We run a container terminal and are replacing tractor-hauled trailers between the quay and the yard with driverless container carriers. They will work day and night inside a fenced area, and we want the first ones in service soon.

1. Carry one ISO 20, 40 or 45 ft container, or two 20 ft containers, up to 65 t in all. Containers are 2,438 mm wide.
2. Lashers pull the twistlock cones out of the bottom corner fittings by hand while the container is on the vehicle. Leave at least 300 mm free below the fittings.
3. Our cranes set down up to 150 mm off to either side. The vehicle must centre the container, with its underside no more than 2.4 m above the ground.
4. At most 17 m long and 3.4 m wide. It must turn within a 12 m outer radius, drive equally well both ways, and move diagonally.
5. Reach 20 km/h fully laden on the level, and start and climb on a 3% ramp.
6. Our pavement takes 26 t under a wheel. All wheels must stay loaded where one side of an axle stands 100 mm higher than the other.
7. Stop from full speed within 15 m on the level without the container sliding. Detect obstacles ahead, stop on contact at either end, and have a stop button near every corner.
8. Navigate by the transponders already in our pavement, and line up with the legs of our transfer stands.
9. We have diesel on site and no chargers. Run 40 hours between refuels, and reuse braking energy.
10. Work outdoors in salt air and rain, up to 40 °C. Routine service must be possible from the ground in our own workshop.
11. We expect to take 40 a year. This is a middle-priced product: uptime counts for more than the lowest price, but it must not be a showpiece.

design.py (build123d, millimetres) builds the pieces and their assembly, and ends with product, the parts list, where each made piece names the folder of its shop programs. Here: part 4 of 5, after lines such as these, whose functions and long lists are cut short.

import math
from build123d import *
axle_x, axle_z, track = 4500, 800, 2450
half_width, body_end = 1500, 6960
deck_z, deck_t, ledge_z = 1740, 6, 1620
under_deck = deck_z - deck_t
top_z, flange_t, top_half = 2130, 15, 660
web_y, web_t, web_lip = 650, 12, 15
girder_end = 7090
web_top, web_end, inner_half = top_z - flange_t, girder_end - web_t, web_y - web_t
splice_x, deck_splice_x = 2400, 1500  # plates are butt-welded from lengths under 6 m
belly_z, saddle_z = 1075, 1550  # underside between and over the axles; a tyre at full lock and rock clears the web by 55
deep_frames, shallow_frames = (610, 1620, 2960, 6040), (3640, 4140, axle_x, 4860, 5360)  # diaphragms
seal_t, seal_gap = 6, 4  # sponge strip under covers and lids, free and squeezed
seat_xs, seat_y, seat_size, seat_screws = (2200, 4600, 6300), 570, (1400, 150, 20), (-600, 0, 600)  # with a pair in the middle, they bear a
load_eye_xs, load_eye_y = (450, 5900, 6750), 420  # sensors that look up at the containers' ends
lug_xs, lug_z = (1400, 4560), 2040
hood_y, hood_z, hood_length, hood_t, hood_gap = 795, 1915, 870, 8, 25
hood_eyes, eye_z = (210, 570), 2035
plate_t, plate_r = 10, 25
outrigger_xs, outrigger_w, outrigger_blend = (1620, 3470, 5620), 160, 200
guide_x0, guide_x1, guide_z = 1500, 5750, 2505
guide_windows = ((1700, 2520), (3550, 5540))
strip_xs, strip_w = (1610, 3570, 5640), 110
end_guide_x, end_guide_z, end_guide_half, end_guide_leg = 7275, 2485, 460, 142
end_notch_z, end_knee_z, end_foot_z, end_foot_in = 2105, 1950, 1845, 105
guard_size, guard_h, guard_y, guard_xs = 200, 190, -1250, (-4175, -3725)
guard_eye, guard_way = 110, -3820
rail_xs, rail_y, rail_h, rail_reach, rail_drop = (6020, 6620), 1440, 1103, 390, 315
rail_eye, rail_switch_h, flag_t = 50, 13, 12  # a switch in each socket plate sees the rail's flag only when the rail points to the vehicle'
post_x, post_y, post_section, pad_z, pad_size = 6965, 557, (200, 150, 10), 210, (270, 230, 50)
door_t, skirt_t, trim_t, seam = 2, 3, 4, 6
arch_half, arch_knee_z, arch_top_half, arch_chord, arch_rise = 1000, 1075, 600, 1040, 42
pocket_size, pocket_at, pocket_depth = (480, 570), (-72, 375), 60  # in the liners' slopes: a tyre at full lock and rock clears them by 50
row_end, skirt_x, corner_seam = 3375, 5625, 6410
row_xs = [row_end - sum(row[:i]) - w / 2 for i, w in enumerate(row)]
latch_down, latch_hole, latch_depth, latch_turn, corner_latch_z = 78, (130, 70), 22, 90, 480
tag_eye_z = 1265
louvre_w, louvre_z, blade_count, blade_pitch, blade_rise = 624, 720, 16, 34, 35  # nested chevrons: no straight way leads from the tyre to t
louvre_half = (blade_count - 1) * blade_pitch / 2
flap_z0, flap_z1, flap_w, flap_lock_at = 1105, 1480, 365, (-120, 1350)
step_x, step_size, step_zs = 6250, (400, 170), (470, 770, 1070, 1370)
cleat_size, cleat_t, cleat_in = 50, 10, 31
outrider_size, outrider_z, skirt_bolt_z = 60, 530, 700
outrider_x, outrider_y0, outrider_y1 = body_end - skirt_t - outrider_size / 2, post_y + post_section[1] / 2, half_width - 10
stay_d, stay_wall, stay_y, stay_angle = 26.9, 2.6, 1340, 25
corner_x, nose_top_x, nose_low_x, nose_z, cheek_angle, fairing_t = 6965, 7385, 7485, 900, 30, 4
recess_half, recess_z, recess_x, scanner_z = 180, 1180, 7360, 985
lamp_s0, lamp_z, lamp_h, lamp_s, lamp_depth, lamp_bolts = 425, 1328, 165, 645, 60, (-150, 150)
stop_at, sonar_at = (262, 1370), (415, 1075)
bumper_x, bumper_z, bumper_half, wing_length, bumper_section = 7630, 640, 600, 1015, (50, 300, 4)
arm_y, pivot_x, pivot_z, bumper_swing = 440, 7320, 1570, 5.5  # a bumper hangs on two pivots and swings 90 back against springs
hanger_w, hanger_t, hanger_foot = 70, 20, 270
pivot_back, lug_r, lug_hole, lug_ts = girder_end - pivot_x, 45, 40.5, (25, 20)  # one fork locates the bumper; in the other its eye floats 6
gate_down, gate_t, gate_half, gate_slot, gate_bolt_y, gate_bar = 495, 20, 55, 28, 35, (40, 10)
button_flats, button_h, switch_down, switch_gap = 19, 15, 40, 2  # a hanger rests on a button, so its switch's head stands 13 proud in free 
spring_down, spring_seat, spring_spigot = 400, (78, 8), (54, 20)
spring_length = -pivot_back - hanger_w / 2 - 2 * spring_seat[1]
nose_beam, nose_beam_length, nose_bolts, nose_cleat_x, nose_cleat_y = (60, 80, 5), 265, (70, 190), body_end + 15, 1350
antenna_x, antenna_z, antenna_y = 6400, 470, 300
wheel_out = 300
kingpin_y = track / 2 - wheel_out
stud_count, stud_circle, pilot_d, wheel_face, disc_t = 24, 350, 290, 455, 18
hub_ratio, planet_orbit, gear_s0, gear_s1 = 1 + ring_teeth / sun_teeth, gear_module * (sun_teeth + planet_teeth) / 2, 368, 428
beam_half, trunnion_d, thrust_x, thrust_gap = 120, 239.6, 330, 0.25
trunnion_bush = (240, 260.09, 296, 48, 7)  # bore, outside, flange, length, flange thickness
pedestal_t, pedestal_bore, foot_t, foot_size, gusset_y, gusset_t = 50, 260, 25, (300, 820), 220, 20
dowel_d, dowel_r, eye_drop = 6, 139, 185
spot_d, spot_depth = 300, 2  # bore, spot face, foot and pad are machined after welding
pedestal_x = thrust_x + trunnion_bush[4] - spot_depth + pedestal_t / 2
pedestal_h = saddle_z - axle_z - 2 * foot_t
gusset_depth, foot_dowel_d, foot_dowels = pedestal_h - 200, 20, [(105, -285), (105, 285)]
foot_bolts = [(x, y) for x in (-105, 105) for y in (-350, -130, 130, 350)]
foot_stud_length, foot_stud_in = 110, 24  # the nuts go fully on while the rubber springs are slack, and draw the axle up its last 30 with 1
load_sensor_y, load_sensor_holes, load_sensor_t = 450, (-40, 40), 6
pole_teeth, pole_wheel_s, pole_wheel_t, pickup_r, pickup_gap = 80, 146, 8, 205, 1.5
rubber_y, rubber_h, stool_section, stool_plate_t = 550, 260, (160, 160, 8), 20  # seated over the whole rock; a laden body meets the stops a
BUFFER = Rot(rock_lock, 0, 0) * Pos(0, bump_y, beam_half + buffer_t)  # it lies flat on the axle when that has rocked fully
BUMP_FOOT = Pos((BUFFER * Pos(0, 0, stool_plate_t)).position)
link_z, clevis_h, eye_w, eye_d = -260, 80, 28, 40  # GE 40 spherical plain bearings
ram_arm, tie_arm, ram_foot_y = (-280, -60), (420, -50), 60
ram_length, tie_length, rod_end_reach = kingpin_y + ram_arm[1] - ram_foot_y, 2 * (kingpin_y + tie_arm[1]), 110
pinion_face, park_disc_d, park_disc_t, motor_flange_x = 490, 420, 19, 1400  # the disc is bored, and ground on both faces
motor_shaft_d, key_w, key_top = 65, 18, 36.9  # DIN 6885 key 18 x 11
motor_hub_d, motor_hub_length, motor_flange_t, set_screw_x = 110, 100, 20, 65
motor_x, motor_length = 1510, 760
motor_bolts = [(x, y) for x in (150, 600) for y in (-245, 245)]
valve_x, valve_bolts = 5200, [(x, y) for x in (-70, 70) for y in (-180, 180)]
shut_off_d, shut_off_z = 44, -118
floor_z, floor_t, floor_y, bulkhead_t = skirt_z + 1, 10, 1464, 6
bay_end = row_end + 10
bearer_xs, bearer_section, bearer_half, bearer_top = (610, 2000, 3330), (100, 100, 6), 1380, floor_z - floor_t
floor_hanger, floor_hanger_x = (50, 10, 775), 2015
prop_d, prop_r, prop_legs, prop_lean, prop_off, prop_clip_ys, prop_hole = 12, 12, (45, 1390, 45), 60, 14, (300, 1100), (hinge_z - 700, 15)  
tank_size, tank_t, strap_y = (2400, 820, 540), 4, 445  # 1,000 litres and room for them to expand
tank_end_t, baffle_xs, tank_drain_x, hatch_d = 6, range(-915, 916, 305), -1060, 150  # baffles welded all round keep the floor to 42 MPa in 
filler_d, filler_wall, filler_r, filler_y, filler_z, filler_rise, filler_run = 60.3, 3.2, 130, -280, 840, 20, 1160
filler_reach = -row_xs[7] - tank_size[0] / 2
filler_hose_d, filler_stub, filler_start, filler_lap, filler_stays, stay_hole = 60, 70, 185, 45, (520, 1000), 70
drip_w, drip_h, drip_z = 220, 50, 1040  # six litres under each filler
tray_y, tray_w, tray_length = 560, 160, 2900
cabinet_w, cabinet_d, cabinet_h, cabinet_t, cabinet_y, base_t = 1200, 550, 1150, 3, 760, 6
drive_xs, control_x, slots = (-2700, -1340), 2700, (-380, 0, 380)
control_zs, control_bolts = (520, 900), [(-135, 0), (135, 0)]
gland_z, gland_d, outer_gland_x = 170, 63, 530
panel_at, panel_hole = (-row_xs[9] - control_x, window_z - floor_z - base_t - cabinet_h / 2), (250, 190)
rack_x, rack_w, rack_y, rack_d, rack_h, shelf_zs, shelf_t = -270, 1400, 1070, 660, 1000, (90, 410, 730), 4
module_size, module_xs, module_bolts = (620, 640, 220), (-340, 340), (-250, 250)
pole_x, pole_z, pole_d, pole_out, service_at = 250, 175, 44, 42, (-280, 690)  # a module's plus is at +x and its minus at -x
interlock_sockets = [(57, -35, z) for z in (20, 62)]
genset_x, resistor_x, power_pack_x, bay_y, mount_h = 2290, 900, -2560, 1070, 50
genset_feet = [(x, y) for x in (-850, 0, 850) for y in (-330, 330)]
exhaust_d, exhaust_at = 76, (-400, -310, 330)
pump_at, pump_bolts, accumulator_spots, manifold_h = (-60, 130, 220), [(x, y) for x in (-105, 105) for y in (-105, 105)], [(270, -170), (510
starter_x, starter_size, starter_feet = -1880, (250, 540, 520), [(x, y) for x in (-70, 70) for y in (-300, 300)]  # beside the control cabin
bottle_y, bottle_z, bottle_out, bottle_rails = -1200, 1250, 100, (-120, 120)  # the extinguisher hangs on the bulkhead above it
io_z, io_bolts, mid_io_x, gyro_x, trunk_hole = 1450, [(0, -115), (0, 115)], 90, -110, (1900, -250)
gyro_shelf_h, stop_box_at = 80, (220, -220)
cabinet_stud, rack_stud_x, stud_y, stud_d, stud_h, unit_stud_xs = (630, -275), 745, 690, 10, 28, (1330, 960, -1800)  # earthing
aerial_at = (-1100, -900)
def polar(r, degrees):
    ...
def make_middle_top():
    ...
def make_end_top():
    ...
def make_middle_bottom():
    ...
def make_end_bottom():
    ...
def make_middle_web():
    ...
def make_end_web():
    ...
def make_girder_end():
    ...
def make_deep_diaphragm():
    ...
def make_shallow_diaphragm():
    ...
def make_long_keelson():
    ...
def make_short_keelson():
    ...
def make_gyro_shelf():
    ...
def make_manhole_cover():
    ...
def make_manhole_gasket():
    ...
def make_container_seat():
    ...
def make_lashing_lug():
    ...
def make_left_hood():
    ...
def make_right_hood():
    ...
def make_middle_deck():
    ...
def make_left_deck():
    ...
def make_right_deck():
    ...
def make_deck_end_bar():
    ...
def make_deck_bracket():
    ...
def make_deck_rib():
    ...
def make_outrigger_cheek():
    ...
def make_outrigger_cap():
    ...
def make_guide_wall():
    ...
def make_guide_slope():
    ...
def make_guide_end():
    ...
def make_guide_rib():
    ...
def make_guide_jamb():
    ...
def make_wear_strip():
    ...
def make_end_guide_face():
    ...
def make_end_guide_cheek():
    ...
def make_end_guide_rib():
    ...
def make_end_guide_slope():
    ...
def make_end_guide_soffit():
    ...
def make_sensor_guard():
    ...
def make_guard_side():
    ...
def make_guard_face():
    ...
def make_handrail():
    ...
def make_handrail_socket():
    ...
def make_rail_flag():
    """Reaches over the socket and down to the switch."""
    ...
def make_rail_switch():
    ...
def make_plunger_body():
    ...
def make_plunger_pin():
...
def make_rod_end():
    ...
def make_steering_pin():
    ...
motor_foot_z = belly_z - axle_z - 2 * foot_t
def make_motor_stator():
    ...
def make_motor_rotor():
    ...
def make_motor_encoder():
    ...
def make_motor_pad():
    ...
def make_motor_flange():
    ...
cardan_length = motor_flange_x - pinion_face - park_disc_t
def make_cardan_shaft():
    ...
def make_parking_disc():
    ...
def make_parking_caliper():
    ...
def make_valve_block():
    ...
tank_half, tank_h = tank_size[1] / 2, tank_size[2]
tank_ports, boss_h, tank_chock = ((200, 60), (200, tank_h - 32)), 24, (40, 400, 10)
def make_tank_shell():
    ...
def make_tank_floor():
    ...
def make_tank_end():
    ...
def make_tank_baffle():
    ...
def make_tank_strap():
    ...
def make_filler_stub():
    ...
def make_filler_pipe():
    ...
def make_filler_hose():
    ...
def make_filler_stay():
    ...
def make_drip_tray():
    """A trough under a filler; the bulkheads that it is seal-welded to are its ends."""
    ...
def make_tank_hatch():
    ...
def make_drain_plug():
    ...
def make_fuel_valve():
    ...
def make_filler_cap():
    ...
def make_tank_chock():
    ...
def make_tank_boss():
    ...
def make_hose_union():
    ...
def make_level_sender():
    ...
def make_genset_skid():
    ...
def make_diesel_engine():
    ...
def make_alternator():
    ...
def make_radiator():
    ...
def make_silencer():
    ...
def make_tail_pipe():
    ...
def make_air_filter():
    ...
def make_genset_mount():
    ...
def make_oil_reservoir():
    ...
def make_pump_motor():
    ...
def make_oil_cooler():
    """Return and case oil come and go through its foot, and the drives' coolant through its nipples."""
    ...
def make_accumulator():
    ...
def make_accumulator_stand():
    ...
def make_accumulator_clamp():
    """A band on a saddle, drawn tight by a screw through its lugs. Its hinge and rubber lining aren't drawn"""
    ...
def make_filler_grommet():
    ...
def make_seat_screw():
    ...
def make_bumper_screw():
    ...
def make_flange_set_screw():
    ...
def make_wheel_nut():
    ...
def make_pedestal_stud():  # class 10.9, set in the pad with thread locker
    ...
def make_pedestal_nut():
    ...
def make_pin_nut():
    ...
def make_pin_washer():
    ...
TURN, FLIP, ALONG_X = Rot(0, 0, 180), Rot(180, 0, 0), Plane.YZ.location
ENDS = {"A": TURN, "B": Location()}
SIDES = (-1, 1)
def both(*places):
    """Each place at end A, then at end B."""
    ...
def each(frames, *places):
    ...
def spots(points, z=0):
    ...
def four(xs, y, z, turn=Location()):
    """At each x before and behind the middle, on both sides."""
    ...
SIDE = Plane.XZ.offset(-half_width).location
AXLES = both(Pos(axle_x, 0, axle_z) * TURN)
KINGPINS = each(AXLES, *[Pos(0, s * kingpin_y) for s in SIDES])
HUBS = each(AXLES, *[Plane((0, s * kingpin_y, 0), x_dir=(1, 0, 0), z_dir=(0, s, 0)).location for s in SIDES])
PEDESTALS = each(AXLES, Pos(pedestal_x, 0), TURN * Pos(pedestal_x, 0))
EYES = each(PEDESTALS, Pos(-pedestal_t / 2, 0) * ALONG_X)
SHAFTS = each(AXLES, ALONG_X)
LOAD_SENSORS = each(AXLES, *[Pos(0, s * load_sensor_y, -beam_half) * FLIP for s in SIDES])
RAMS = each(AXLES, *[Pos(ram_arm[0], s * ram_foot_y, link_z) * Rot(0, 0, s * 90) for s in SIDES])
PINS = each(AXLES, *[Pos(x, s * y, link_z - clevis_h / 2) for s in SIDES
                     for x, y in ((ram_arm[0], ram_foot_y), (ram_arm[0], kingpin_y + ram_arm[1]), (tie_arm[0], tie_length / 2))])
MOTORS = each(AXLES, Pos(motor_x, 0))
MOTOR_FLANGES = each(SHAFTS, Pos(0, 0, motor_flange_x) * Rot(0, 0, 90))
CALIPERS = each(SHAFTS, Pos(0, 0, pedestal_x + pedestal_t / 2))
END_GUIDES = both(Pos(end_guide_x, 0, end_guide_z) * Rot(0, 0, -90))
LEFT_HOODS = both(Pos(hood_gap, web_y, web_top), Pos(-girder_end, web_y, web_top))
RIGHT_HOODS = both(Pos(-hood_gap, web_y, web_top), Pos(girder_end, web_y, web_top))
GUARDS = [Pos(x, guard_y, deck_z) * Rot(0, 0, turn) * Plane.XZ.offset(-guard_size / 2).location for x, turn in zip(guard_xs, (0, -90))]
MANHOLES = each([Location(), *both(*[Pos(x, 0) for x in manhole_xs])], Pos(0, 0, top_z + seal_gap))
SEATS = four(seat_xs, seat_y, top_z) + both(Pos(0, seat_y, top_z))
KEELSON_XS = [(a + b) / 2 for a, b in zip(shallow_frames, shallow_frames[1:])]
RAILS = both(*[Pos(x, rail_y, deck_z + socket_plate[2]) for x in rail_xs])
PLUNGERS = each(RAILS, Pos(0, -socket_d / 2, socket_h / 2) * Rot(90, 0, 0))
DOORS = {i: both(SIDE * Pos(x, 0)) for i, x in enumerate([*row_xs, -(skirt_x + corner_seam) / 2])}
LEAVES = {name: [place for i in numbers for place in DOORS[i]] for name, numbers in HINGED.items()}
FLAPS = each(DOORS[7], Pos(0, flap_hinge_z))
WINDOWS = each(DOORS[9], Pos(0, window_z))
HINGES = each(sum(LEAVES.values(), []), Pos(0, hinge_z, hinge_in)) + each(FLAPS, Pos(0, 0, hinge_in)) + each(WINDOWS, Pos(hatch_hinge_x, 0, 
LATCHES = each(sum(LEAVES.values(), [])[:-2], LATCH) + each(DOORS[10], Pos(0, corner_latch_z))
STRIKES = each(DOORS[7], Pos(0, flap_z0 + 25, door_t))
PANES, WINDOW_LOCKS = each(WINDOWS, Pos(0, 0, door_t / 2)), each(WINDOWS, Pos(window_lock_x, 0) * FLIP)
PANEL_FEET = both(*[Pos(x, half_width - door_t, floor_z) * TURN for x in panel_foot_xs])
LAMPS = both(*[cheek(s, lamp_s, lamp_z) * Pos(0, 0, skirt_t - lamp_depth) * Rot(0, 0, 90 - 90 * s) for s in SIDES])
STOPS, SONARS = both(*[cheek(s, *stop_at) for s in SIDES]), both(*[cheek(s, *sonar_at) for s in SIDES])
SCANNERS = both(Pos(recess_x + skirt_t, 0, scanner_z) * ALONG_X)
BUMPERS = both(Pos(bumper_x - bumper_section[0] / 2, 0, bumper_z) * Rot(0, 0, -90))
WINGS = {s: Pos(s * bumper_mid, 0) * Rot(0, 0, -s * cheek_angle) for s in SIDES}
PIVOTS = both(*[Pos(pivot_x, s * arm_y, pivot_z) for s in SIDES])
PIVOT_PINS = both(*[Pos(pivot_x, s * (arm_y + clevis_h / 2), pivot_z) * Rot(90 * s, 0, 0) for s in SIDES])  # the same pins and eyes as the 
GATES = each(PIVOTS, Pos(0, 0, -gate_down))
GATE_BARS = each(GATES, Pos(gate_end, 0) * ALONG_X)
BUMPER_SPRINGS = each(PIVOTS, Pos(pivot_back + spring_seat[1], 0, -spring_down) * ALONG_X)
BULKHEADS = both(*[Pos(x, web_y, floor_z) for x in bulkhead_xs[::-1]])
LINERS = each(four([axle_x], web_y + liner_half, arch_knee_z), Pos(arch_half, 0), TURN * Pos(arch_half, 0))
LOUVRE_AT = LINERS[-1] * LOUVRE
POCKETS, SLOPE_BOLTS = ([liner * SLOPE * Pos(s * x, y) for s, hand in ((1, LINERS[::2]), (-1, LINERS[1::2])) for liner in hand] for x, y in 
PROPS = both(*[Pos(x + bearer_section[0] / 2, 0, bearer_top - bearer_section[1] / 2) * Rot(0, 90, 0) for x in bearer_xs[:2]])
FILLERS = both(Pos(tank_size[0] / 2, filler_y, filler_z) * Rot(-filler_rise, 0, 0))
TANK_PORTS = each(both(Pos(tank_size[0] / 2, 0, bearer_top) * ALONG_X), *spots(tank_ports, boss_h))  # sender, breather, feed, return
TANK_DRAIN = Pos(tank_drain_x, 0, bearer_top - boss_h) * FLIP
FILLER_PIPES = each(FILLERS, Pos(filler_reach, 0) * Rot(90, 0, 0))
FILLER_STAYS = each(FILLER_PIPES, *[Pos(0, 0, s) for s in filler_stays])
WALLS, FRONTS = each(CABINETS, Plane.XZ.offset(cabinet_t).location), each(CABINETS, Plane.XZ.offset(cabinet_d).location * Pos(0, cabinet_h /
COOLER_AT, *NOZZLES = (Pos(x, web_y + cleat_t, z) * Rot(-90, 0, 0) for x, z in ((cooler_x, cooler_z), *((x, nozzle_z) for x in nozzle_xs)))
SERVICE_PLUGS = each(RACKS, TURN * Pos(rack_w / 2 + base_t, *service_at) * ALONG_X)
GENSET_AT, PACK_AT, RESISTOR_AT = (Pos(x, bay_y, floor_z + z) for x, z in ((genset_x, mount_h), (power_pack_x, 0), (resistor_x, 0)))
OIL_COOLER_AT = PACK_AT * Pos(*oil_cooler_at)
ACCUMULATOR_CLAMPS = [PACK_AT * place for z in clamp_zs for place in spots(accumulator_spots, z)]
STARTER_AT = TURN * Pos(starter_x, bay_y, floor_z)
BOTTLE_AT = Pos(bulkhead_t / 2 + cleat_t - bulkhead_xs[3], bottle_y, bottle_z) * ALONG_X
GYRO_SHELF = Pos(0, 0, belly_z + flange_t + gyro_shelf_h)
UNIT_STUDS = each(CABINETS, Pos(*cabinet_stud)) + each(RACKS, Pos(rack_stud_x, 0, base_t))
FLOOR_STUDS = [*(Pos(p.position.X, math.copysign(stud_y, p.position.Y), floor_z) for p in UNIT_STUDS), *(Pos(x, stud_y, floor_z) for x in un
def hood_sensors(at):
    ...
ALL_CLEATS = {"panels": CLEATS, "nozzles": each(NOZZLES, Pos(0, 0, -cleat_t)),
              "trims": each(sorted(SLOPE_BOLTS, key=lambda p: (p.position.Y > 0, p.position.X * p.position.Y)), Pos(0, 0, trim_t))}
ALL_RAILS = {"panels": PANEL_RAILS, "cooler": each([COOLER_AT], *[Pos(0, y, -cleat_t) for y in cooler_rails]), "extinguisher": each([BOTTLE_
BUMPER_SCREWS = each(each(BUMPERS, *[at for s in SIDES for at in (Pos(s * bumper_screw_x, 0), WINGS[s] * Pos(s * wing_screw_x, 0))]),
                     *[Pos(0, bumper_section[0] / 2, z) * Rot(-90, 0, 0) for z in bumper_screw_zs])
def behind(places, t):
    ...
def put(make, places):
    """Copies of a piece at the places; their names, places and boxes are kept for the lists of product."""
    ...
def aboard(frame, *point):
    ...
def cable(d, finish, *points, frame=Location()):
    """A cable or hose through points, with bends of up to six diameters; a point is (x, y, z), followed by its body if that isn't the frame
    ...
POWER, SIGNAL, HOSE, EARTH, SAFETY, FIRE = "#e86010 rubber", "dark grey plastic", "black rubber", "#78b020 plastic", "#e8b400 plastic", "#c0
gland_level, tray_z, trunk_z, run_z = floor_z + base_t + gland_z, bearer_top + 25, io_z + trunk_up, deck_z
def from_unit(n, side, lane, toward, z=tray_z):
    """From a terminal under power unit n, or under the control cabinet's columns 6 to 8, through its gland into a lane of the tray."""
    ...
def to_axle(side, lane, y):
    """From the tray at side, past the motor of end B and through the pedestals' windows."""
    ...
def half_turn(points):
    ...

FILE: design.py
def safety_cables():
    """The stop loop's inputs to the safety controller, the safety relay's outputs, and the extinguisher's lines."""
    wall, (low, high), (hole_x, hole_y) = WALLS[2], control_zs, trunk_hole

    def from_controller(n, lane):
        z, out, x = high - 35 - 15 * n, 30 + 12 * n, -outer_gland_x - 10 + 8 * n
        return [aboard(wall, slots[0] - 115, z, out), aboard(wall, x, z, out), aboard(wall, x, gland_z, out), (control_x + x, -lane, gland_level)]

    lines = [cable(6, SAFETY, (slots[0] + dx, high - 90, 55), (slots[0] + dx, low + 90, 55), frame=wall) for dx in (-40, 0, 40)]
    lines += [cable(8, SAFETY, *from_unit(6, -1, lane, -1, tray_z + 55), *from_unit(n, side, lane, 1, tray_z + 55)[::-1])
              for n, side, lane in ((2, -1, 575), (2, 1, 565), (0, 1, 555), (1, 1, 545), (5, 1, 535), (4, 1, 525), (3, 1, 515))]
    box = [(girder_end + 40, stop_box_at[0], z) for z in (trunk_z + 30, io_z + stop_box_at[1] + 95)]
    for n, (side, turn) in enumerate(((1, list), (-1, half_turn))):
        lane, x = 510 + 12 * n, hole_x + 12 * side
        valve = [(valve_x + 50, -side * 20, 1190), (valve_x + 50, -side * 20, saddle_z - 150)]
        shut_off = [(valve_x + 130, 0, z) for z in (1180, saddle_z + shut_off_z - shut_off_d / 2)]
        lines += [cable(9, SAFETY, *from_controller(n, lane), (x, -lane, gland_level), (x, hole_y - 20, gland_level), (x, hole_y - 20, run_z), (x + 600 * side, 0, run_z),
                        *turn([(6500, 0, run_z), (6900, 0, trunk_z + 30), (girder_end + 40, 0, trunk_z + 30), *box])),
                  cable(8, SAFETY, *from_unit(6, 1, 630, side, tray_z + 20), *turn(to_axle(-side, 630, -side * 20)[1:] + valve)),
                  cable(8, SAFETY, *from_unit(6, 1, 620, side, tray_z + 20), *turn(to_axle(-side, 620, 0)[1:] + shut_off))]
    across = [*from_unit(6, 1, 500, -1, 485), (1700, -500, 485)]
    switch, tube, hose = (aboard(BOTTLE_AT, 20, up, bottle_out) for up in (262, 280, 304))
    feed, loop = aboard(SERVICE_PLUGS[0], *interlock_sockets[0]), aboard(SERVICE_PLUGS[1], *interlock_sockets[1])
    over_tank = [loop, (loop[0], 200, loop[2])]
    (a, y, z), (b, _, _) = (aboard(nozzle, 0, 0, 20) for nozzle in NOZZLES)
    return [
        *lines,
        cable(8, SAFETY, *across, (1700, 545, 485), (2700, 545, 485), (2700, 545, 800), (2700, bay_y - 200, 800)),
        cable(6, SAFETY, *across, (1700, 200, 540), *(aboard(TANK_PORTS[2], 0, up, 14) for up in (100, 50))),
        cable(6, SAFETY, *from_controller(3, 552), (feed[0], -552, gland_level), (feed[0], -552, feed[2]), feed),
        cable(6, SAFETY, *over_tank, *half_turn(over_tank)[::-1]),
        cable(6, SAFETY, *from_controller(2, 540), (switch[0], -540, gland_level), (switch[0], -760, gland_level), (switch[0], -760, switch[2]), switch),
        cable(16, FIRE, hose, (hose[0], -710, hose[2]), (hose[0], -710, 1035), (hose[0], -480, 1035), (1540, -200, 1035), (1540, y + 20, 1035), (1540, y + 20, z), (a - 17, y, z)),
        cable(16, FIRE, (a + 17, y, z), (b - 17, y, z)),
        cable(6, FIRE, tube, (tube[0], -735, tube[2]), (tube[0], -735, 1015), (tube[0], -450, 1015), (1565, -190, 1035), (1565, y, 1035),
              (1565, y, 1680), (1565, 1250, 1680), (3000, 1250, 1680), (3000, y, 1680), (b, y, 1680), (b, y, z + 15))]


def supply_cables():
    """Generator, battery, DC link, motors, 24 V, fuel and oil."""
    motor_box, encoder = axle_x - motor_x - 660, axle_x - motor_x - motor_length - 60
    front, plugs, beside = rack_y + rack_d / 2 + 4, rack_y + rack_d / 2 + pole_out, rack_w / 2 + base_t + 40
    left, right = (rack_x + x for x in module_xs)
    levels = [floor_z + z + pole_z for z in shelf_zs]
    (low_x, low_z), (high_x, high_z) = (left, levels[0]), (right, levels[-1])
    chain = [(x, z, (-1) ** n) for n, z in enumerate(levels) for x in (left, right)[::(-1) ** n]]
    pole, slant, links = pole_x + pole_d / 2, [polar(r, 150) for r in (pole_d / 2, 140)], []
    plug_in, plug_out = (aboard(SERVICE_PLUGS[1], s * 45, -70, 40) for s in SIDES)
    for end in ENDS.values():
        # from the service plug to the first minus; then each plus to the next minus, along a shelf and back over it to the shelf above
        links += [cable(22, POWER, (low_x - pole, plugs, low_z), (plug_in[0] - 60, plugs, low_z), (plug_in[0] - 60, plugs + 10, plug_in[2] - 60), plug_in, frame=end),
                  *(cable(22, POWER, (left + pole, plugs, z), (right - pole, plugs, z), frame=end) for z in levels),
                  *(cable(22, POWER, *((right + pole_x + dx, plugs, u + dz) for dx, dz in slant), (left - pole_x, plugs, u + slant[1][1]), (left - pole_x, plugs, v - pole_d / 2), frame=end)
                    for u, v in zip(levels, levels[1:])),
                  *(cable(6, SIGNAL, (a + s * 285, front, u - 110), (a + s * 285, front + 22, u - 110), (b - t * 285, front + 22, v - 110), (b - t * 285, front, v - 110), frame=end)
                    for (a, u, s), (b, v, t) in zip(chain, chain[1:]))]
    plus_x = rack_x + beside + 40
    plus = [(high_x + pole, plugs, high_z), (plus_x, plugs, high_z), (plus_x, 740, high_z)]
    sense = [(rack_x - beside, 500, low_z - 110), (rack_x - beside, front + 22, low_z - 110), (low_x - 285, front + 22, low_z - 110), (low_x - 285, front, low_z - 110)]
    breather, feed, spill = ([aboard(port, 0, 0, out) for out in (40, 110)] for port in TANK_PORTS[1:])
    charge, crank = (aboard(STARTER_AT, x, -starter_size[1] / 2, z) for x, z in ((0, 70), (-70, 480)))
    round_exhaust = [(1500, 20), (2200, 20), (2250, 450)]  # the fuel hoses keep 250 from the tail pipe
    oil = []
    for n, (lane, y) in enumerate(((587, 100), (618, 50))):
        for side, turn in ((1, list), (-1, half_turn)):
            x, z = power_pack_x + 40 + 50 * side, floor_z + 150 + 60 * n
            valve = [(valve_x, side * y, 1180 + y / 2), (valve_x, side * y, saddle_z - 150)]
            oil.append(cable(28, HOSE, (x, bay_y - 270, z), (x, lane, z), (x + 250 * side, lane, tray_z), *turn(to_axle(side, lane, side * y)[1:] + valve)))
    return [
        *links,
        cable(22, POWER, *half_turn([plug_out, (plug_out[0], 520, plug_out[2]), (plug_out[0], 520, tray_z + 30)]), *from_unit(2, 1, 520, 1, tray_z + 30)[::-1]),  # the first rack's minus
        cable(22, POWER, *half_turn([*plus, (plus_x, 740, plug_out[2]), (plus_x, 300, plug_out[2])]), (plug_out[0], 200, plug_out[2]), plug_out),  # its plus to the second rack's minus
        cable(22, POWER, *plus, (plus_x, 740, 700), (plus_x, 520, 600), (-200, 520, tray_z), (-1250, 520, tray_z), (-1650, 520, tray_z + 70), (-1650, -490, tray_z + 60),
              *from_unit(2, -1, 490, 1, tray_z + 60)[::-1]),  # the second rack's plus
        *[cable(20, POWER, (x + 150, -cabinet_y - 120, z), (x + 230, -cabinet_y - 120, z)) for c in drive_xs for x in (c + slots[0], c + slots[1]) for z in (1000, 1060)],
        cable(24, POWER, *from_unit(2, 1, 610, 1)[:3], *from_unit(3, -1, 610, -1)[2::-1]),
        cable(36, POWER, *from_unit(0, -1, 560, 1), (-2300, -560, tray_z), (-1800, -560, 520), (-1800, 0, 520), (-motor_box, 0, 520)),
        cable(36, POWER, *from_unit(1, -1, 590, 1), (1300, -590, tray_z), (1800, -590, 520), (1800, 0, 520), (motor_box, 0, 520)),
        cable(8, SIGNAL, *from_unit(0, 1, 500, 1), (-2100, -500, tray_z), (-1900, -500, 480), (-1900, 0, axle_z), (-encoder, 0, axle_z)),
        cable(8, SIGNAL, *from_unit(1, 1, 540, 1), (1500, -540, tray_z), (1700, -540, 480), (1700, 0, axle_z), (encoder, 0, axle_z)),
        cable(26, POWER, *from_unit(3, 1, 560, 1, tray_z + 30), (1600, -560, tray_z + 30), (1600, 500, 560), (1600, 760, 560), (1600, 760, 1200), (1600, bay_y - 200, 1200)),
        cable(18, POWER, *from_unit(3, -1, 590, 1, tray_z + 60), (1500, -590, tray_z + 60), (1500, 560, 520), (resistor_x, 560, 520), (resistor_x, bay_y - 260, 520)),
        cable(18, POWER, *from_unit(4, -1, 500, -1, tray_z + 90)[:3], (-1400, 540, gland_level), (-2430, 540, gland_level), (-2430, 700, 800),
              (-2430, bay_y + pump_at[1], 800), (power_pack_x + 300, bay_y + pump_at[1], 800)),
        cable(24, SIGNAL, *from_unit(5, -1, 620, 1, charge[2]), (charge[0], -620, charge[2]), charge),
        cable(12, SIGNAL, *from_unit(5, 1, 625, 1), *from_unit(7, -1, 625, -1)[::-1]),
        cable(8, SIGNAL, *from_unit(4, 1, 612, 1), *from_unit(7, -1, 612, -1)[::-1]),
        cable(8, SIGNAL, *from_unit(1, 1, 625, 1)[:3], *from_unit(4, 1, 625, -1)[2::-1]),
        *[cable(8, SIGNAL, (x + 150, -cabinet_y - 60, 1300), (x + 230, -cabinet_y - 60, 1300)) for c in drive_xs for x in (c + slots[0], c + slots[1])],
        cable(8, SIGNAL, *from_unit(8, -1, 510, -1), (beside - rack_x, -510, tray_z), *half_turn(sense)),
        cable(8, SIGNAL, *from_unit(8, 1, 495, -1), (1400, -495, tray_z), (1400, -495, 480), (1400, 500, 480), (rack_x - beside, 500, 480), *sense),
        cable(28, SIGNAL, crank, (crank[0], -450, crank[2]), (2150, 0, 900), (2150, 555, 900), (2750, 555, 900), (2750, bay_y - 200, 900)),
        *[cable(6, SIGNAL, *from_unit(4, 1, 500, -1)[:2], (-1280, y, gland_level), (power_pack_x - 140, y, gland_level), (power_pack_x - 140, 700, z), (power_pack_x - 140, bay_y - 290, z))
          for y, z in ((460, 700), (475, 900))],
        cable(8, SIGNAL, *from_unit(7, 1, 520, -1, 470), (1750, -520, 470), (1750, 530, 470), (2650, 530, 470), (2650, 530, 800), (2650, bay_y - 200, 800)),
        cable(14, HOSE, *spill, *((x, y, 1010) for x, y in round_exhaust), (2550, 520, 950), (2550, bay_y - 200, 950)),
        cable(14, HOSE, *breather, *(aboard(FILLERS[0], filler_reach - 110, -s, -66) for s in (filler_stays[0] - 100, filler_stays[1] + 50)), *(aboard(FILLERS[0], filler_reach - off, -filler_run - 15, 0) for off in (110, 30))),
        cable(14, HOSE, *feed, *((x, y, 440) for x, y in round_exhaust), (2450, 490, 460), (2450, 490, 850), (2450, bay_y - 200, 850)),
        cable(6, SIGNAL, *(aboard(TANK_PORTS[0], 0, 0, out) for out in (40, 80)), (-1300, -485, 450), *from_unit(7, 1, 485, -1, 450)[::-1]),
        *oil]


def earth_cables():
    """Cabinets, racks, generator, resistor and power pack, each to a stud of its own on the frame."""
    lugs = [[aboard(stud, 0, 0, z) for z in (100, stud_h)] for stud in UNIT_STUDS]
    (a, b, c), z = unit_stud_xs, floor_z
    lugs += [[(a, stud_y, z + mount_h + 420), (a, bay_y - 230, z + mount_h + 420)], [(b, stud_y, z + 250), (b, bay_y - 260, z + 250)],
             [(c, bay_y + pump_at[1], z + pump_at[2]), (power_pack_x + 630, bay_y + pump_at[1], z + pump_at[2])]]
    return [cable(16, EARTH, aboard(stud, 0, 0, stud_h), aboard(stud, 5, 0, 100), *lug) for stud, lug in zip(FLOOR_STUDS, lugs)]


def control_cables():
    """Inside the control cabinet, and from there through the girder to both ends."""
    wall, (low, high), (hole_x, hole_y) = WALLS[2], control_zs, trunk_hole
    rising = [[*from_unit(7, 1, 560 + 20 * n, -1)[:3], (hole_x + 25 * n, -560 - 20 * n, gland_level), (hole_x + 25 * n, hole_y, gland_level), (hole_x + 25 * n, hole_y, run_z)] for n in (-1, 0, 1)]
    ends = [(6500, 55, run_z), (6900, 55, trunk_z), (girder_end + 70, 55, trunk_z), (girder_end + 70, 55, io_z + 95)]
    lid = GYRO_SHELF.position.Z + 80
    sensor_in = hood_y - 30
    return [
        cable(8, SIGNAL, (0, low + 90, 40), (0, high - 90, 40), frame=wall),
        *[cable(8, SIGNAL, (x + 115, z, 40), (x + 265, z, 40), frame=wall) for x, z in ((slots[0], high), (slots[1], high), (slots[1], low))],
        cable(8, SIGNAL, (40, low - 80, 70), (40, low - 80, 300), *((panel_at[0], panel_at[1] + cabinet_h / 2, out) for out in (380, cabinet_d - cabinet_t + seal_gap + door_t - 50)), frame=wall),
        cable(12, SIGNAL, *rising[0], (1000, -55, run_z), *half_turn(ends)),
        cable(12, SIGNAL, *rising[2], (2600, 55, run_z), *ends),
        cable(10, SIGNAL, *rising[1], (mid_io_x + 50, -20, trunk_z), (mid_io_x + 50, -20, lid)),
        cable(6, SIGNAL, (gyro_x + 65, 0, lid - 30), (mid_io_x - 80, 0, lid - 30)),
        *[cable(6, SIGNAL, *((s * load_eye_xs[0], s * load_eye_y, z) for z in (top_z - 30, 1900)), (mid_io_x, s * 75, 1400), (mid_io_x, s * 75, lid)) for s in SIDES],
        *[cable(6, SIGNAL, (x, s * sensor_in, eye_z), (x, s * 560, eye_z), (mid_io_x + x / 5, s * 60, 1400), (mid_io_x + x / 5, s * 60, lid))
          for s in SIDES for x in (hood_gap + hood_eyes[0], -hood_gap - hood_eyes[0])],
        *[cable(6, SIGNAL, aboard(guard, 0, guard_eye, trim_t - 30), aboard(guard, 0, guard_eye, -48), *detour, (guard_way, -900, deck_z + 40), (guard_way, -150 + n * 20, deck_z + 40),
                (mid_io_x - n * 30, -150 + n * 20, deck_z + 40), (mid_io_x - n * 30, -20, 1400), (mid_io_x - n * 30, -20, lid))
          for n, (guard, detour) in enumerate(zip(GUARDS, ([], [(guard_xs[1] + guard_size / 2 + 40, -1050, deck_z + guard_eye)])))],
        *[cable(6, SIGNAL, (s * aerial_at[0], s * aerial_at[1], deck_z - 30), (s * aerial_at[0], s * aerial_at[1], ledge_z), (s * aerial_at[0], s * -300, ledge_z),
                (s * aerial_at[0] + 250, s * -300, trunk_z + 40), (hole_x, hole_y + 30 * s, trunk_z + 40), (hole_x, hole_y + 30 * s, 700), (2100, -660, gland_level),
                *from_unit(8, s, 660, -1)[2:3], (control_x + slots[2] + 60 * s, -cabinet_y - 130, gland_level), (control_x + slots[2] + 60 * s, -cabinet_y - 130, floor_z + base_t + high - 80),
                (control_x + slots[2] + 60 * s, -cabinet_y - cabinet_t - 60, floor_z + base_t + high - 80)) for s in SIDES]]


def bight(x, side, port_y, axle, knuckle):
    """From the axle's beam to a port at x on the back of a knuckle, in a loop over the kingpin, so that steering doesn't pull on it."""
    up, top, down = side * 600, encoder_z + 130, side * (kingpin_y - 30)
    return [(x, up, beam_half, axle), (0.8 * x, up, top, axle), (math.copysign(15, x), side * kingpin_y, top, knuckle),
            (x, down, knuckle_h - 40, knuckle), (x, down, 0, knuckle), (x, side * port_y, 0, knuckle)]


def end_cables(end):
    """The harness of one end, and the hoses of its axle."""
    frame, axle, on_axle = ENDS[end], AXLES[end == "B"], f"axle {end}"
    box_x, low, valve = girder_end + 55, io_z - 95, axle_x - valve_x
    valve_z = saddle_z - axle_z - 150
    box_from_axle, nose = axle_x - box_x, low - axle_z
    lines = [cable(8, SIGNAL, (box_x, 30, low), (box_x, 30, scanner_z), (7290, 0, scanner_z), (recess_x + skirt_t, 0, scanner_z), frame=frame),
             cable(8, SIGNAL, (box_x, -30, low), (box_x, -30, 900), (antenna_x, -30, 900), (antenna_x, -30, antenna_z), frame=frame),
             cable(10, SIGNAL, (box_x, 0, low), (box_x, 0, 1020), (5800, 0, 1020), (5430, 0, saddle_z - 60), (valve_x + 180, 0, saddle_z - 60), frame=frame),
             cable(6, SIGNAL, (box_from_axle, 55, nose), (box_from_axle, 55, 200), (-1450, 55, 200), (-1000, 400, 200), (-520, 440, 480), (-250, 660, 330, on_axle), (0, 730, encoder_z + 40, on_axle), (0, kingpin_y - 29, encoder_z + 40, on_axle), frame=axle),
             cable(12, HOSE, (valve, 0, valve_z), (valve, 0, 400), (pedestal_x + 230, 0, 400), (pedestal_x + 230, 0, 270), frame=axle)]
    lines += [cable(6, SIGNAL, (box_x, y, io_z + 95), (box_x, y, trunk_z), (x, y, trunk_z), (x, load_eye_y, 1900), (x, load_eye_y, top_z - 30), frame=frame) for x, y in zip(load_eye_xs[1:], (-10, 10))]
    stop_y, stop_z = stop_box_at[0], io_z + stop_box_at[1]
    # from the handrails' switches, under the deck's ribs and round the girder's end to the stop box
    lines += [cable(5, SAFETY, (x - rail_eye, rail_y, deck_z - 35), (x - rail_eye, rail_y, 1670), (x - rail_eye, 1350 + lane, 1580), (6830, 1350 + lane, 1580), (7040, 1000 + lane, 1560),
                    (7075, 800 + lane, 1500), *((box_x - 37 + 2 * lane, across, z) for across, z in ((640, 1500), (stop_y + 30, 1500), (stop_y + 30, stop_z + 95))), frame=frame)
              for x, lane in zip(rail_xs, (0, 12))]
    for s, wheel in zip(SIDES, WHEELS[2 * (end == "B"):]):
        button = [aboard(cheek(s, *stop_at), 0, 0, -depth) for depth in (130, 40)]
        lines.append(cable(7, SAFETY, (box_x - 25, stop_y + s * 50, stop_z + 70), (box_x - 25, s * 660, stop_z + 70), (box_x - 70, s * 800, stop_at[1]), *button, frame=frame))
        for z, place, depth in ((io_z + 20, cheek(s, lamp_s, lamp_z), lamp_depth - skirt_t), (io_z - 20, cheek(s, *sonar_at), 30)):
            rear = aboard(place, 0, 0, -130)
            lines.append(cable(7, SIGNAL, (box_x, s * 80, z), (box_x, s * 600, z), (box_x - 70, s * 800, rear[2]), rear, aboard(place, 0, 0, -depth), frame=frame))
        hood_x, switch_x, switch_z = girder_end - hood_eyes[0], pivot_x + hanger_w / 2 + switch_gap + 50, pivot_z - gate_down - switch_down
        lines += [cable(5, SAFETY, (box_x - 25, stop_y + s * 50, stop_z), (box_x - 25, s * 330, stop_z), (switch_x + 25, s * 330, switch_z), (switch_x + 25, s * arm_y, switch_z), (switch_x, s * arm_y, switch_z), frame=frame),
                  cable(6, SIGNAL, (box_x, s * 25, io_z + 95), (box_x, s * 25, trunk_z), (hood_x, s * 25, trunk_z), (hood_x, s * 520, eye_z), (hood_x, s * (hood_y - 30), eye_z), frame=frame)]
        knuckle, ram, back = f"knuckle {wheel}", f"cylinder {wheel}", kingpin_y + knuckle_s[0]
        lines += [cable(12, HOSE, (valve + 60, s * 150, valve_z + 40), (valve + 60, s * 400, valve_z + 40), (-450, s * 450, 120), *bight(-220, s, back, on_axle, knuckle), frame=axle),
                  cable(5, SIGNAL, (box_from_axle, s * 70, nose), (box_from_axle, s * 70, 180), (-1450, s * 70, 180), (-1000, s * 380, 180), (pickup_r, s * 370, 200),
                        *bight(pickup_r, s, back - 20, on_axle, knuckle), frame=axle),
                  cable(5, SIGNAL, (box_from_axle, s * 42, nose), (box_from_axle, s * 42, 170), (-1450, s * 42, 170), (-1000, s * 380, 170), (-160, s * 400, 170),
                        (-160, s * load_sensor_y, -beam_half - 15, on_axle), (-15, s * load_sensor_y, -beam_half - 15, on_axle), frame=axle)]
        for n, port in enumerate(ram_ports):
            y = s * (ram_foot_y + port)
            lines.append(cable(21, HOSE, (valve - 60 * n, s * 150, valve_z + 40), (valve - 60 * n, s * (260 + 100 * n), valve_z + 40), (valve - 60 * n, s * (260 + 100 * n), -20),
                               (ram_arm[0] - 130, s * (300 + 200 * n), -20, ram), (ram_arm[0], y, -20, ram), (ram_arm[0], y, link_z + 72, ram), frame=axle))
    return lines


WHEELS = ("A left", "A right", "B right", "B left")

if __name__ == "__main__":
    assembly = Compound(children=[
        *put(make_middle_bottom, [Pos(0, 0, belly_z)]),  # Middle bottom
        *put(make_end_bottom, both(Pos(splice_x, 0, belly_z))),  # End bottom
        *put(make_middle_web, both(Pos(0, web_y - web_t / 2, web_top))),  # Middle web
        *put(make_end_web, both(*[Pos(splice_x, s * (web_y - web_t / 2), web_top) for s in SIDES])),  # End web
        *put(make_deep_diaphragm, both(*[Pos(x, 0, web_top) for x in deep_frames])),  # Deep diaphragm
        *put(make_shallow_diaphragm, both(*[Pos(x, 0, web_top) for x in shallow_frames])),  # Shallow diaphragm
        *put(make_long_keelson, four(KEELSON_XS[::3], gusset_y, saddle_z + flange_t)),  # Long keelson
        *put(make_short_keelson, four(KEELSON_XS[1:3], gusset_y, saddle_z + flange_t)),  # Short keelson
        *put(make_gyro_shelf, [GYRO_SHELF]),  # Gyro shelf
        *put(make_girder_end, both(Pos(web_end, 0, web_top))),  # Girder end
        *put(make_middle_top, [Pos(0, 0, web_top)]),  # Middle top
        *put(make_end_top, both(Pos(splice_x, 0, web_top))),  # End top
        *put(make_manhole_cover, MANHOLES),  # Manhole cover
        *put(make_manhole_gasket, MANHOLES),  # Manhole gasket
        *put(make_container_seat, SEATS),  # Container seat
        *put(make_seat_screw, each(SEATS, *[Pos(x, 0, seat_size[2]) for x in seat_screws])),  # Seat screw
        *put(make_lashing_lug, four(lug_xs, web_y, lug_z)),  # Lashing lug
        *put(make_left_hood, LEFT_HOODS),  # Left hood
        *put(make_right_hood, RIGHT_HOODS),  # Right hood
        *put(make_container_sensor, both(*[Pos(x, load_eye_y, top_z) for x in load_eye_xs])),  # Container sensor
        *put(make_stand_sensor, hood_sensors(hood_eyes[0]) + each(GUARDS, Pos(0, guard_eye, trim_t))),  # Stand sensor
        *put(make_reflector, hood_sensors(hood_eyes[1])),  # Reflector
        *put(make_middle_deck, both(Pos(0, web_y, deck_z))),  # Middle deck
        *put(make_left_deck, both(Pos(deck_splice_x, web_y, deck_z))),  # Left deck
        *put(make_right_deck, both(Pos(-deck_splice_x, web_y, deck_z))),  # Right deck
        *put(make_deck_bracket, four([skirt_x - hood_t / 2], web_y, under_deck)),  # Deck bracket
        *put(make_deck_rib, four([6780], web_y, under_deck) + both(*[Pos(x, web_y, under_deck) for x in rail_xs])),  # Deck rib
        *put(make_deck_end_bar, both(*[Pos(s * body_end, web_y, under_deck - cleat_t / 2) * Rot(0, 90 - 90 * s, 0) for s in SIDES])),  # Deck end bar
        *put(make_outrigger_cheek, four([x + s * (outrigger_w - web_t) / 2 for x in outrigger_xs for s in SIDES], web_y, deck_z)),  # Outrigger cheek
        *put(make_outrigger_cap, four(outrigger_xs, top_half, web_top)),  # Outrigger cap
        *put(make_guide_wall, both(*[Pos(guide_x0, s * (half_width - plate_t / 2), deck_z) for s in SIDES])),  # Guide wall
        *put(make_guide_slope, four([(guide_x0 + guide_x1) / 2], half_width, guide_z)),  # Guide slope
        *put(make_guide_end, four([guide_x0 + plate_t / 2, guide_x1 - plate_t / 2], half_width, guide_z)),  # Guide end
        *put(make_guide_rib, four(strip_xs, half_width, guide_z)),  # Guide rib
        *put(make_guide_jamb, four([guide_windows[0][1] + plate_t / 2], half_width, deck_z)),  # Guide jamb
        *put(make_wear_strip, four(strip_xs, half_width, guide_z) + each(END_GUIDES, *[Pos(s * (end_guide_half - end_guide_leg / 2), 0) for s in SIDES])),  # Wear strip
        *put(make_end_guide_face, END_GUIDES),  # End guide face
        *put(make_end_guide_slope, END_GUIDES),  # End guide slope
        *put(make_end_guide_cheek, each(END_GUIDES, *[Pos(s * (end_guide_half - plate_t / 2), 0) for s in SIDES])),  # End guide cheek
        *put(make_end_guide_rib, each(END_GUIDES, *[Pos(s * (end_guide_half - end_guide_leg + plate_t / 2), 0) for s in SIDES])),  # End guide rib
        *put(make_end_guide_soffit, each(END_GUIDES, Pos(0, 0, end_notch_z - end_guide_z))),  # End guide soffit
        *put(make_sensor_guard, GUARDS),  # Sensor guard
        *put(make_guard_side, each(GUARDS, *[Pos(s * (guard_size - trim_t) / 2, 0) for s in SIDES])),  # Guard side

        *put(make_guard_face, each(GUARDS, Pos(0, 0, guard_size - trim_t))),  # Guard face
        *put(make_rail_flag, RAILS),  # Rail flag
        *put(make_rail_switch, each(RAILS, Pos(-rail_eye, 0))),  # Rail switch
        *put(make_handrail, RAILS),  # Handrail
        *put(make_handrail_socket, RAILS),  # Handrail socket
        *put(make_socket_plate, RAILS),  # Socket plate
        *put(make_plunger_body, PLUNGERS),  # Plunger body
        *put(make_plunger_pin, PLUNGERS),  # Plunger pin
        *put(make_radio_aerial, both(Pos(*aerial_at, deck_z))),  # Radio aerial
        *put(make_jacking_post, both(*[Pos(post_x, s * post_y, pad_z + pad_size[2]) for s in SIDES])),  # Jacking post
        *put(make_jacking_pad, both(*[Pos(post_x, s * post_y, pad_z) for s in SIDES])),  # Jacking pad
        *put(make_post_gusset, both(*[Pos(post_x - post_section[0] / 2, s * post_y, belly_z) for s in SIDES])),  # Post gusset
        *put(make_skirt_bearer, four([outrider_x], outrider_y0, outrider_z, Rot(-90, 0, 0))),  # Skirt bearer
        *put(make_skirt_stay, four([outrider_x], stay_y, outrider_z + outrider_size / 2, Rot(0, 0, 90) * Rot(0, -stay_angle, 0))),  # Skirt stay
        *put(make_bulkhead, BULKHEADS[:-1]),  # Bulkhead
        *put(make_radiator_bulkhead, BULKHEADS[-1:]),  # Radiator bulkhead
        *put(make_short_floor, both(Pos(0, web_y, bearer_top))),  # Short floor
        *put(make_long_floor, both(Pos(0, web_y, bearer_top))),  # Long floor
        *put(make_floor_bearer, both(*[Pos(x, 0, bearer_top - bearer_section[1] / 2) for x in bearer_xs])),  # Floor bearer
        *put(make_floor_hanger, four([floor_hanger_x], web_y + floor_hanger[1] / 2, floor_z)),  # Floor hanger
        *put(make_floor_web, both(Pos(0, web_y + bulkhead_t / 2, floor_z))),  # Floor web
        *put(make_prop_clip, each(PROPS, *[Pos(0, y) for y in prop_clip_ys])),  # Prop clip
        *put(make_door_prop, each(PROPS, Pos(0, 0, prop_off))),  # Door prop
        *put(make_prop_keeper, each(each(PROPS, Pos(0, 0, prop_off)), *KEEPERS)),  # Prop keeper
        *put(make_sill, four([bay_end / 2], floor_y, bearer_top, FLIP)),  # Sill
        *put(make_corner_sill, both(Pos(-skirt_x - corner_sill[0] / 2, half_width - latch_depth - corner_sill[1] / 2, outrider_z))),  # Corner sill
        *put(make_cable_tray, four([tray_length / 2 + 5], tray_y, bearer_top)),  # Cable tray
        *put(make_panel_cleat, ALL_CLEATS),  # Panel cleat
        *put(make_panel_rail, ALL_RAILS),  # Panel rail
        *put(make_arch_liner, LINERS[::2]),  # Arch liner
        *put(make_mirrored_liner, LINERS[1:-1:2]),  # Mirrored liner
        *put(make_vented_liner, LINERS[-1:]),  # Vented liner
        *put(make_louvre_frame, [LOUVRE_AT]),  # Louvre frame
        *put(make_louvre_cheek, [LOUVRE_AT * Pos(s * (louvre_w + trim_t) / 2, 0) for s in SIDES]),  # Louvre cheek
        *put(make_louvre_blade, [LOUVRE_AT * Pos(0, k * blade_pitch - louvre_half, -blade_rise - door_t) for k in range(blade_count)]),  # Louvre blade
        *put(make_liner_pocket, each(POCKETS, Pos(0, 0, trim_t + pocket_depth) * FLIP)),  # Liner pocket
        *put(make_left_end_trim, both(SIDE * Pos(axle_x + arch_half, 0))),  # Left end trim
        *put(make_right_end_trim, both(SIDE * Pos(-axle_x - arch_half, 0))),  # Right end trim
        *put(make_left_bay_trim, both(SIDE * Pos(arch_half - axle_x, 0))),  # Left bay trim
        *put(make_right_bay_trim, both(SIDE * Pos(axle_x - arch_half, 0))),  # Right bay trim
        *put(make_step_skirt, both(SIDE * Pos(step_x, 0))),  # Step skirt
        *put(make_step_tread, both(*[SIDE * Pos(step_x, z - 4, skirt_t) for z in step_zs])),  # Step tread
        *put(make_corner_panel, both(SIDE * Pos(-body_end, 0))),  # Corner panel
        *put(make_filler_panel, DOORS[4]),  # Filler panel
        *put(make_flap_panel, DOORS[7]),  # Flap panel
        *put(make_panel_foot, PANEL_FEET),  # Panel foot
        *put(make_flap_strike, STRIKES),  # Flap strike
        *put(make_flap_magnet, STRIKES),  # Flap magnet
        *put(make_door, LEAVES["Door"]),  # Door
        *put(make_slim_door, LEAVES["Slim door"]),  # Slim door
        *put(make_wide_door, LEAVES["Wide door"]),  # Wide door
        *put(make_window_door, LEAVES["Window door"]),  # Window door
        *put(make_corner_door, LEAVES["Corner door"]),  # Corner door
        *put(make_flap, FLAPS),  # Flap
        *put(make_flap_pull, each(DOORS[7], Pos(*flap_lock_at))),  # Flap pull
        *put(make_window_frame, WINDOWS),  # Window frame
        *put(make_window_jamb, each(WINDOWS, Pos(0, 0, door_t))),  # Window jamb
        *put(make_window_gasket, PANES),  # Window gasket
        *put(make_window_pane, PANES),  # Window pane
        *put(make_window_lock, WINDOW_LOCKS),  # Window lock
        *put(make_lock_barrel, WINDOW_LOCKS),  # Lock barrel
        *put(make_lock_cam, WINDOW_LOCKS),  # Lock cam
        *put(make_tag_eye, each(DOORS[5], Pos(0, tag_eye_z))),  # Tag eye
        *put(make_hinge_pin, HINGES),  # Hinge pin
        *put(make_hinge_leaf, HINGES),  # Hinge leaf
        *put(make_latch_dish, LATCHES),  # Latch dish
        *put(make_latch_handle, LATCHES),  # Latch handle
        *put(make_nose_beam, both(*[Pos(girder_end, s * arm_y, under_deck - nose_beam[1] / 2) for s in SIDES])),  # Nose beam
        *put(make_fairing, both(FAIRING)),  # Fairing
        *put(make_fairing_top, both(Pos(corner_x, 0, under_deck))),  # Fairing top
        *put(make_scanner_box, both(Pos(recess_x, 0, nose_z) * ALONG_X)),  # Scanner box
        *put(make_left_lamp_box, both(cheek(1, lamp_s, lamp_z) * Pos(0, 0, -lamp_depth))),  # Left lamp box
        *put(make_right_lamp_box, both(cheek(-1, lamp_s, lamp_z) * Pos(0, 0, -lamp_depth))),  # Right lamp box
        *put(make_lamp_housing, LAMPS),  # Lamp housing
        *put(make_clear_lens, each(LAMPS, Pos(-lens_pitch, 0, 48))),  # Clear lens
        *put(make_red_lens, each(LAMPS, Pos(0, 0, 48))),  # Red lens
        *put(make_amber_lens, each(LAMPS, Pos(lens_pitch, 0, 48))),  # Amber lens
        *put(make_stop_shroud, STOPS),  # Stop shroud
        *put(make_stop_button, STOPS),  # Stop button
        *put(make_stop_nut, each(STOPS, Pos(0, 0, -fairing_t) * FLIP)),  # Stop nut
        *put(make_ultrasonic_head, SONARS),  # Ultrasonic head
        *put(make_ultrasonic_face, SONARS),  # Ultrasonic face
        *put(make_scanner, SCANNERS),  # Scanner
        *put(make_scanner_knob, each(SCANNERS, Pos(125, 85, 110) * Rot(0, 90, 0), Pos(80, 135, 110) * Rot(-90, 0, 0))),  # Scanner knob
        *put(make_bumper_beam, BUMPERS),  # Bumper beam
        *put(make_left_bumper_wing, each(BUMPERS, WINGS[1])),  # Left bumper wing
        *put(make_right_bumper_wing, each(BUMPERS, WINGS[-1])),  # Right bumper wing
        *put(make_bumper_cap, each(BUMPERS, *[WINGS[s] * Pos(s * (wing_length + trim_t / 2), 0) for s in SIDES])),  # Bumper cap
        *put(make_bumper_screw, BUMPER_SCREWS),  # Bumper screw
        *put(make_bumper_hanger, PIVOTS),  # Bumper hanger
        *put(make_locating_lug, each(PIVOTS[::2], *[Pos(0, s * (clevis_h - lug_ts[0]) / 2) for s in SIDES])),  # Locating lug
        *put(make_floating_lug, each(PIVOTS[1::2], *[Pos(0, s * (clevis_h - lug_ts[1]) / 2) for s in SIDES])),  # Floating lug
        *put(make_hanger_gate, GATES),  # Hanger gate
        *put(make_gate_bar, GATE_BARS),  # Gate bar
        *put(make_gate_button, each(GATE_BARS, FLIP)),  # Gate button
        *put(make_spring_seat, each(BUMPER_SPRINGS, Pos(0, 0, -spring_seat[1]), Pos(0, 0, spring_length + spring_seat[1]) * FLIP)),  # Spring seat
        *put(make_bumper_spring, BUMPER_SPRINGS),  # Bumper spring
        *put(make_bumper_switch, each(GATE_BARS, Pos(0, -switch_down, switch_gap - button_h))),  # Bumper switch
        *put(make_antenna_hanger, four([antenna_x], antenna_y, antenna_z)),  # Antenna hanger
        *put(make_transponder_antenna, both(Pos(antenna_x, 0, antenna_z))),  # Transponder antenna
        *put(make_pedestal_pad, each(PEDESTALS, Pos(0, 0, pedestal_h + 2 * foot_t) * FLIP)),  # Pedestal pad
        *put(make_pedestal_foot, each(PEDESTALS, Pos(0, 0, pedestal_h))),  # Pedestal foot
        *put(make_pedestal_plate, EYES),  # Pedestal plate
        *put(make_foot_dowel, each(PEDESTALS, *spots(foot_dowels, pedestal_h + foot_t - 20))),  # Foot dowel
        *put(make_pedestal_stud, each(PEDESTALS, *spots(foot_bolts, pedestal_h + foot_t + foot_stud_in))),  # Pedestal stud
        *put(make_pedestal_nut, each(PEDESTALS, *each(spots(foot_bolts, pedestal_h), FLIP))),  # Pedestal nut
        *put(make_pedestal_gusset, each(PEDESTALS, *both(*[Pos(pedestal_t / 2, s * gusset_y, pedestal_h) for s in SIDES]))),  # Pedestal gusset
        *put(make_trunnion_bush, each(EYES, Pos(0, 0, spot_depth))),  # Trunnion bush
        *put(make_shoulder_seal, each(EYES, Pos(0, 0, spot_depth - trunnion_bush[4]) * FLIP)),  # Shoulder seal
        *put(make_trunnion_seal, each(EYES, Pos(0, 0, pedestal_t))),  # Trunnion seal
        *put(make_bush_dowel, each(EYES, Pos(0, dowel_r, -3.5))),  # Bush dowel
        *put(make_grease_nipple, each(EYES, Pos(0, -eye_drop, pedestal_t / 2) * Rot(90, 0, 0))),  # Grease nipple
        *put(make_spring_stool, each(AXLES, *[Pos(0, s * rubber_y, beam_half + rubber_h + stool_plate_t) for s in SIDES])),  # Spring stool
        *put(make_stool_pad, four([axle_x], rubber_y, saddle_z - stool_plate_t)),  # Stool pad
        *put(make_spring_plate, each(AXLES, *[Pos(0, s * rubber_y, beam_half + rubber_h) for s in SIDES])),  # Spring plate
        *put(make_rubber_spring, each(AXLES, *[Pos(0, s * rubber_y, beam_half) for s in SIDES])),  # Rubber spring
        *put(make_rock_stop, each(AXLES, *both(BUMP_FOOT))),  # Rock stop
        *put(make_rock_stop_cap, each(AXLES, *both(BUFFER))),  # Rock stop cap
        *put(make_rock_buffer, each(AXLES, *both(BUFFER))),  # Rock buffer
        *put(make_axle_housing, AXLES),  # Axle housing
        *put(make_load_sensor, LOAD_SENSORS),  # Load sensor
        *put(make_differential, each(AXLES, Rot(-90, 0, 0))),  # Differential
        *put(make_case_bearing, each(HUBS, Pos(0, 0, case_bearing_y - kingpin_y))),  # Case bearing
        *put(make_pinion, SHAFTS),  # Pinion
        *put(make_pinion_bearing, each(SHAFTS, *[Pos(0, 0, x) for x in pinion_bearing_xs])),  # Pinion bearing
        *put(make_pinion_seal, each(SHAFTS, Pos(0, 0, 386))),  # Pinion seal
        *put(make_half_shaft, HUBS),  # Half shaft
        *put(make_half_shaft_seal, each(HUBS, Pos(0, 0, half_seal_s))),  # Half shaft seal
        *put(make_left_knuckle, KINGPINS[::2]),  # Left knuckle
        *put(make_right_knuckle, KINGPINS[1::2]),  # Right knuckle
        *put(make_kingpin, each(KINGPINS, Pos(0, 0, knuckle_h), FLIP * Pos(0, 0, knuckle_h))),  # Kingpin
        *put(make_kingpin_bearing, each(KINGPINS, Pos(0, 0, yoke_h) * FLIP, Pos(0, 0, -yoke_h))),  # Kingpin bearing
        *put(make_thrust_bearing, each(KINGPINS, Pos(0, 0, -yoke_h) * FLIP)),  # Thrust bearing
        *put(make_steering_encoder, KINGPINS[1::2]),  # Steering encoder
        *put(make_encoder_shaft, each(KINGPINS[1::2], Pos(0, 0, knuckle_h + kingpin_cap))),  # Encoder shaft
        *put(make_spindle, HUBS),  # Spindle
        *put(make_spindle_nut, each(HUBS, Pos(0, 0, 348))),  # Spindle nut
        *put(make_ring_gear, HUBS),  # Ring gear
        *put(make_brake_caliper, each(HUBS, *[Rot(0, 0, s * caliper_angle) for s in SIDES])),  # Brake caliper
        *put(make_wheel_pickup, each(HUBS, Pos(pickup_r, 0))),  # Wheel pickup
        *put(make_pole_wheel, each(HUBS, Pos(0, 0, pole_wheel_s))),  # Pole wheel
        *put(make_sun_shaft, HUBS),  # Sun shaft
        *put(make_sun_shaft_seal, each(HUBS, Pos(0, 0, knuckle_s[1]))),  # Sun shaft seal
        *put(make_planet_gear, each(HUBS, *spots(planets, gear_s0))),  # Planet gear
        *put(make_hub, HUBS),  # Hub
        *put(make_hub_bearing, each(HUBS, *[Pos(0, 0, s) for s in hub_bearing_ss])),  # Hub bearing
        *put(make_hub_seal, each(HUBS, Pos(0, 0, 146))),  # Hub seal
        *put(make_brake_disc, each(HUBS, Pos(0, 0, 190))),  # Brake disc
        *put(make_planet_carrier, HUBS),  # Planet carrier
        *put(make_rim, each(HUBS, Pos(0, 0, wheel_out))),  # Rim
        *put(make_tyre, each(HUBS, Pos(0, 0, wheel_out))),  # Tyre
        *put(make_wheel_nut, each(HUBS, *spots(studs, wheel_face + disc_t))),  # Wheel nut
        *put(make_cylinder_barrel, RAMS),  # Cylinder barrel
        *put(make_cylinder_rod, RAMS),  # Cylinder rod
        *put(make_tie_rod, each(AXLES, Pos(tie_arm[0], rod_end_reach - tie_length / 2, link_z) * Rot(-90, 0, 0))),  # Tie rod
        *put(make_rod_end, each(AXLES, *[Pos(tie_arm[0], s * tie_length / 2, link_z) * Rot(0, 0, -90 * s) for s in SIDES]) + each(PIVOTS, Rot(90, 0, -90))),  # Rod end
        *put(make_steering_pin, PINS + PIVOT_PINS),  # Steering pin
        *put(make_pin_washer, each(PINS + PIVOT_PINS, Pos(0, 0, clevis_h))),  # Pin washer
        *put(make_pin_nut, each(PINS + PIVOT_PINS, Pos(0, 0, clevis_h + 4))),  # Pin nut
        *put(make_valve_block, both(Pos(valve_x, 0, saddle_z))),  # Valve block
        *put(make_motor_pad, each(MOTORS, *[Pos(0, y, motor_foot_z + foot_t) for _, y in motor_bolts[:2]])),  # Motor pad
        *put(make_motor_stator, MOTORS),  # Motor stator
        *put(make_motor_rotor, MOTORS),  # Motor rotor
        *put(make_motor_encoder, each(MOTORS, Pos(motor_length, 0))),  # Motor encoder
        *put(make_motor_flange, MOTOR_FLANGES),  # Motor flange
        *put(make_flange_set_screw, each(MOTOR_FLANGES, Pos(key_top - 0.4 + 16, 0, set_screw_x) * Rot(0, 90, 0))),  # Flange set screw
        *put(make_cardan_shaft, each(SHAFTS, Pos(0, 0, motor_flange_x - cardan_length / 2))),  # Cardan shaft
        *put(make_parking_disc, each(SHAFTS, Pos(0, 0, pinion_face))),  # Parking disc
        *put(make_parking_caliper, CALIPERS),  # Parking caliper
        *put(make_tank_floor, [Pos(0, 0, bearer_top)]),  # Tank floor
        *put(make_tank_shell, [Pos(0, 0, bearer_top)]),  # Tank shell
        *put(make_tank_end, both(Pos(tank_size[0] / 2, 0, bearer_top))),  # Tank end
        *put(make_tank_baffle, [Pos(x, 0, bearer_top) for x in baffle_xs]),  # Tank baffle
        *put(make_tank_strap, both(Pos(bearer_xs[0], 0, bearer_top))),  # Tank strap
        *put(make_tank_chock, both(Pos(bearer_xs[0] - (bearer_section[0] + tank_chock[0]) / 2 - 2, 0, bearer_top - tank_chock[2] / 2))),  # Tank chock
        *put(make_tank_boss, behind([*TANK_PORTS, TANK_DRAIN], 0)),  # Tank boss
        *put(make_tank_hatch, both(Pos(tank_size[0] / 2, 0, bearer_top + tank_h / 2) * ALONG_X)),  # Tank hatch
        *put(make_drain_plug, [TANK_DRAIN]),  # Drain plug
        *put(make_filler_stub, each(FILLERS, ALONG_X)),  # Filler stub
        *put(make_filler_hose, FILLERS),  # Filler hose
        *put(make_filler_pipe, each(FILLER_PIPES, Pos(0, 0, filler_start))),  # Filler pipe
        *put(make_filler_stay, FILLER_STAYS),  # Filler stay
        *put(make_filler_grommet, FILLER_STAYS),  # Filler grommet
        *put(make_filler_cap, each(FILLER_PIPES, Pos(0, 0, filler_run))),  # Filler cap
        *put(make_drip_tray, both(Pos(row_xs[7], floor_y, drip_z))),  # Drip tray
        *put(make_level_sender, TANK_PORTS[:1]),  # Level sender
        *put(make_hose_union, TANK_PORTS[1::2]),  # Hose union
        *put(make_fuel_valve, TANK_PORTS[2:3]),  # Fuel valve
        *put(make_genset_mount, each([GENSET_AT], *spots(genset_feet, -mount_h))),  # Genset mount
        *put(make_genset_skid, [GENSET_AT]),  # Genset skid
        *put(make_diesel_engine, [GENSET_AT]),  # Diesel engine
        *put(make_alternator, [GENSET_AT]),  # Alternator
        *put(make_radiator, [GENSET_AT]),  # Radiator
        *put(make_silencer, [GENSET_AT]),  # Silencer
        *put(make_tail_pipe, [GENSET_AT * Pos(*exhaust_at)]),  # Tail pipe
        *put(make_air_filter, [GENSET_AT]),  # Air filter
        *put(make_oil_reservoir, [PACK_AT]),  # Oil reservoir
        *put(make_pump_motor, [PACK_AT]),  # Pump motor
        *put(make_oil_cooler, [OIL_COOLER_AT]),  # Oil cooler
        *put(make_accumulator, each([PACK_AT], *spots(accumulator_spots, manifold_h))),  # Accumulator
        *put(make_accumulator_stand, [PACK_AT]),  # Accumulator stand
        *put(make_accumulator_clamp, ACCUMULATOR_CLAMPS),  # Accumulator clamp
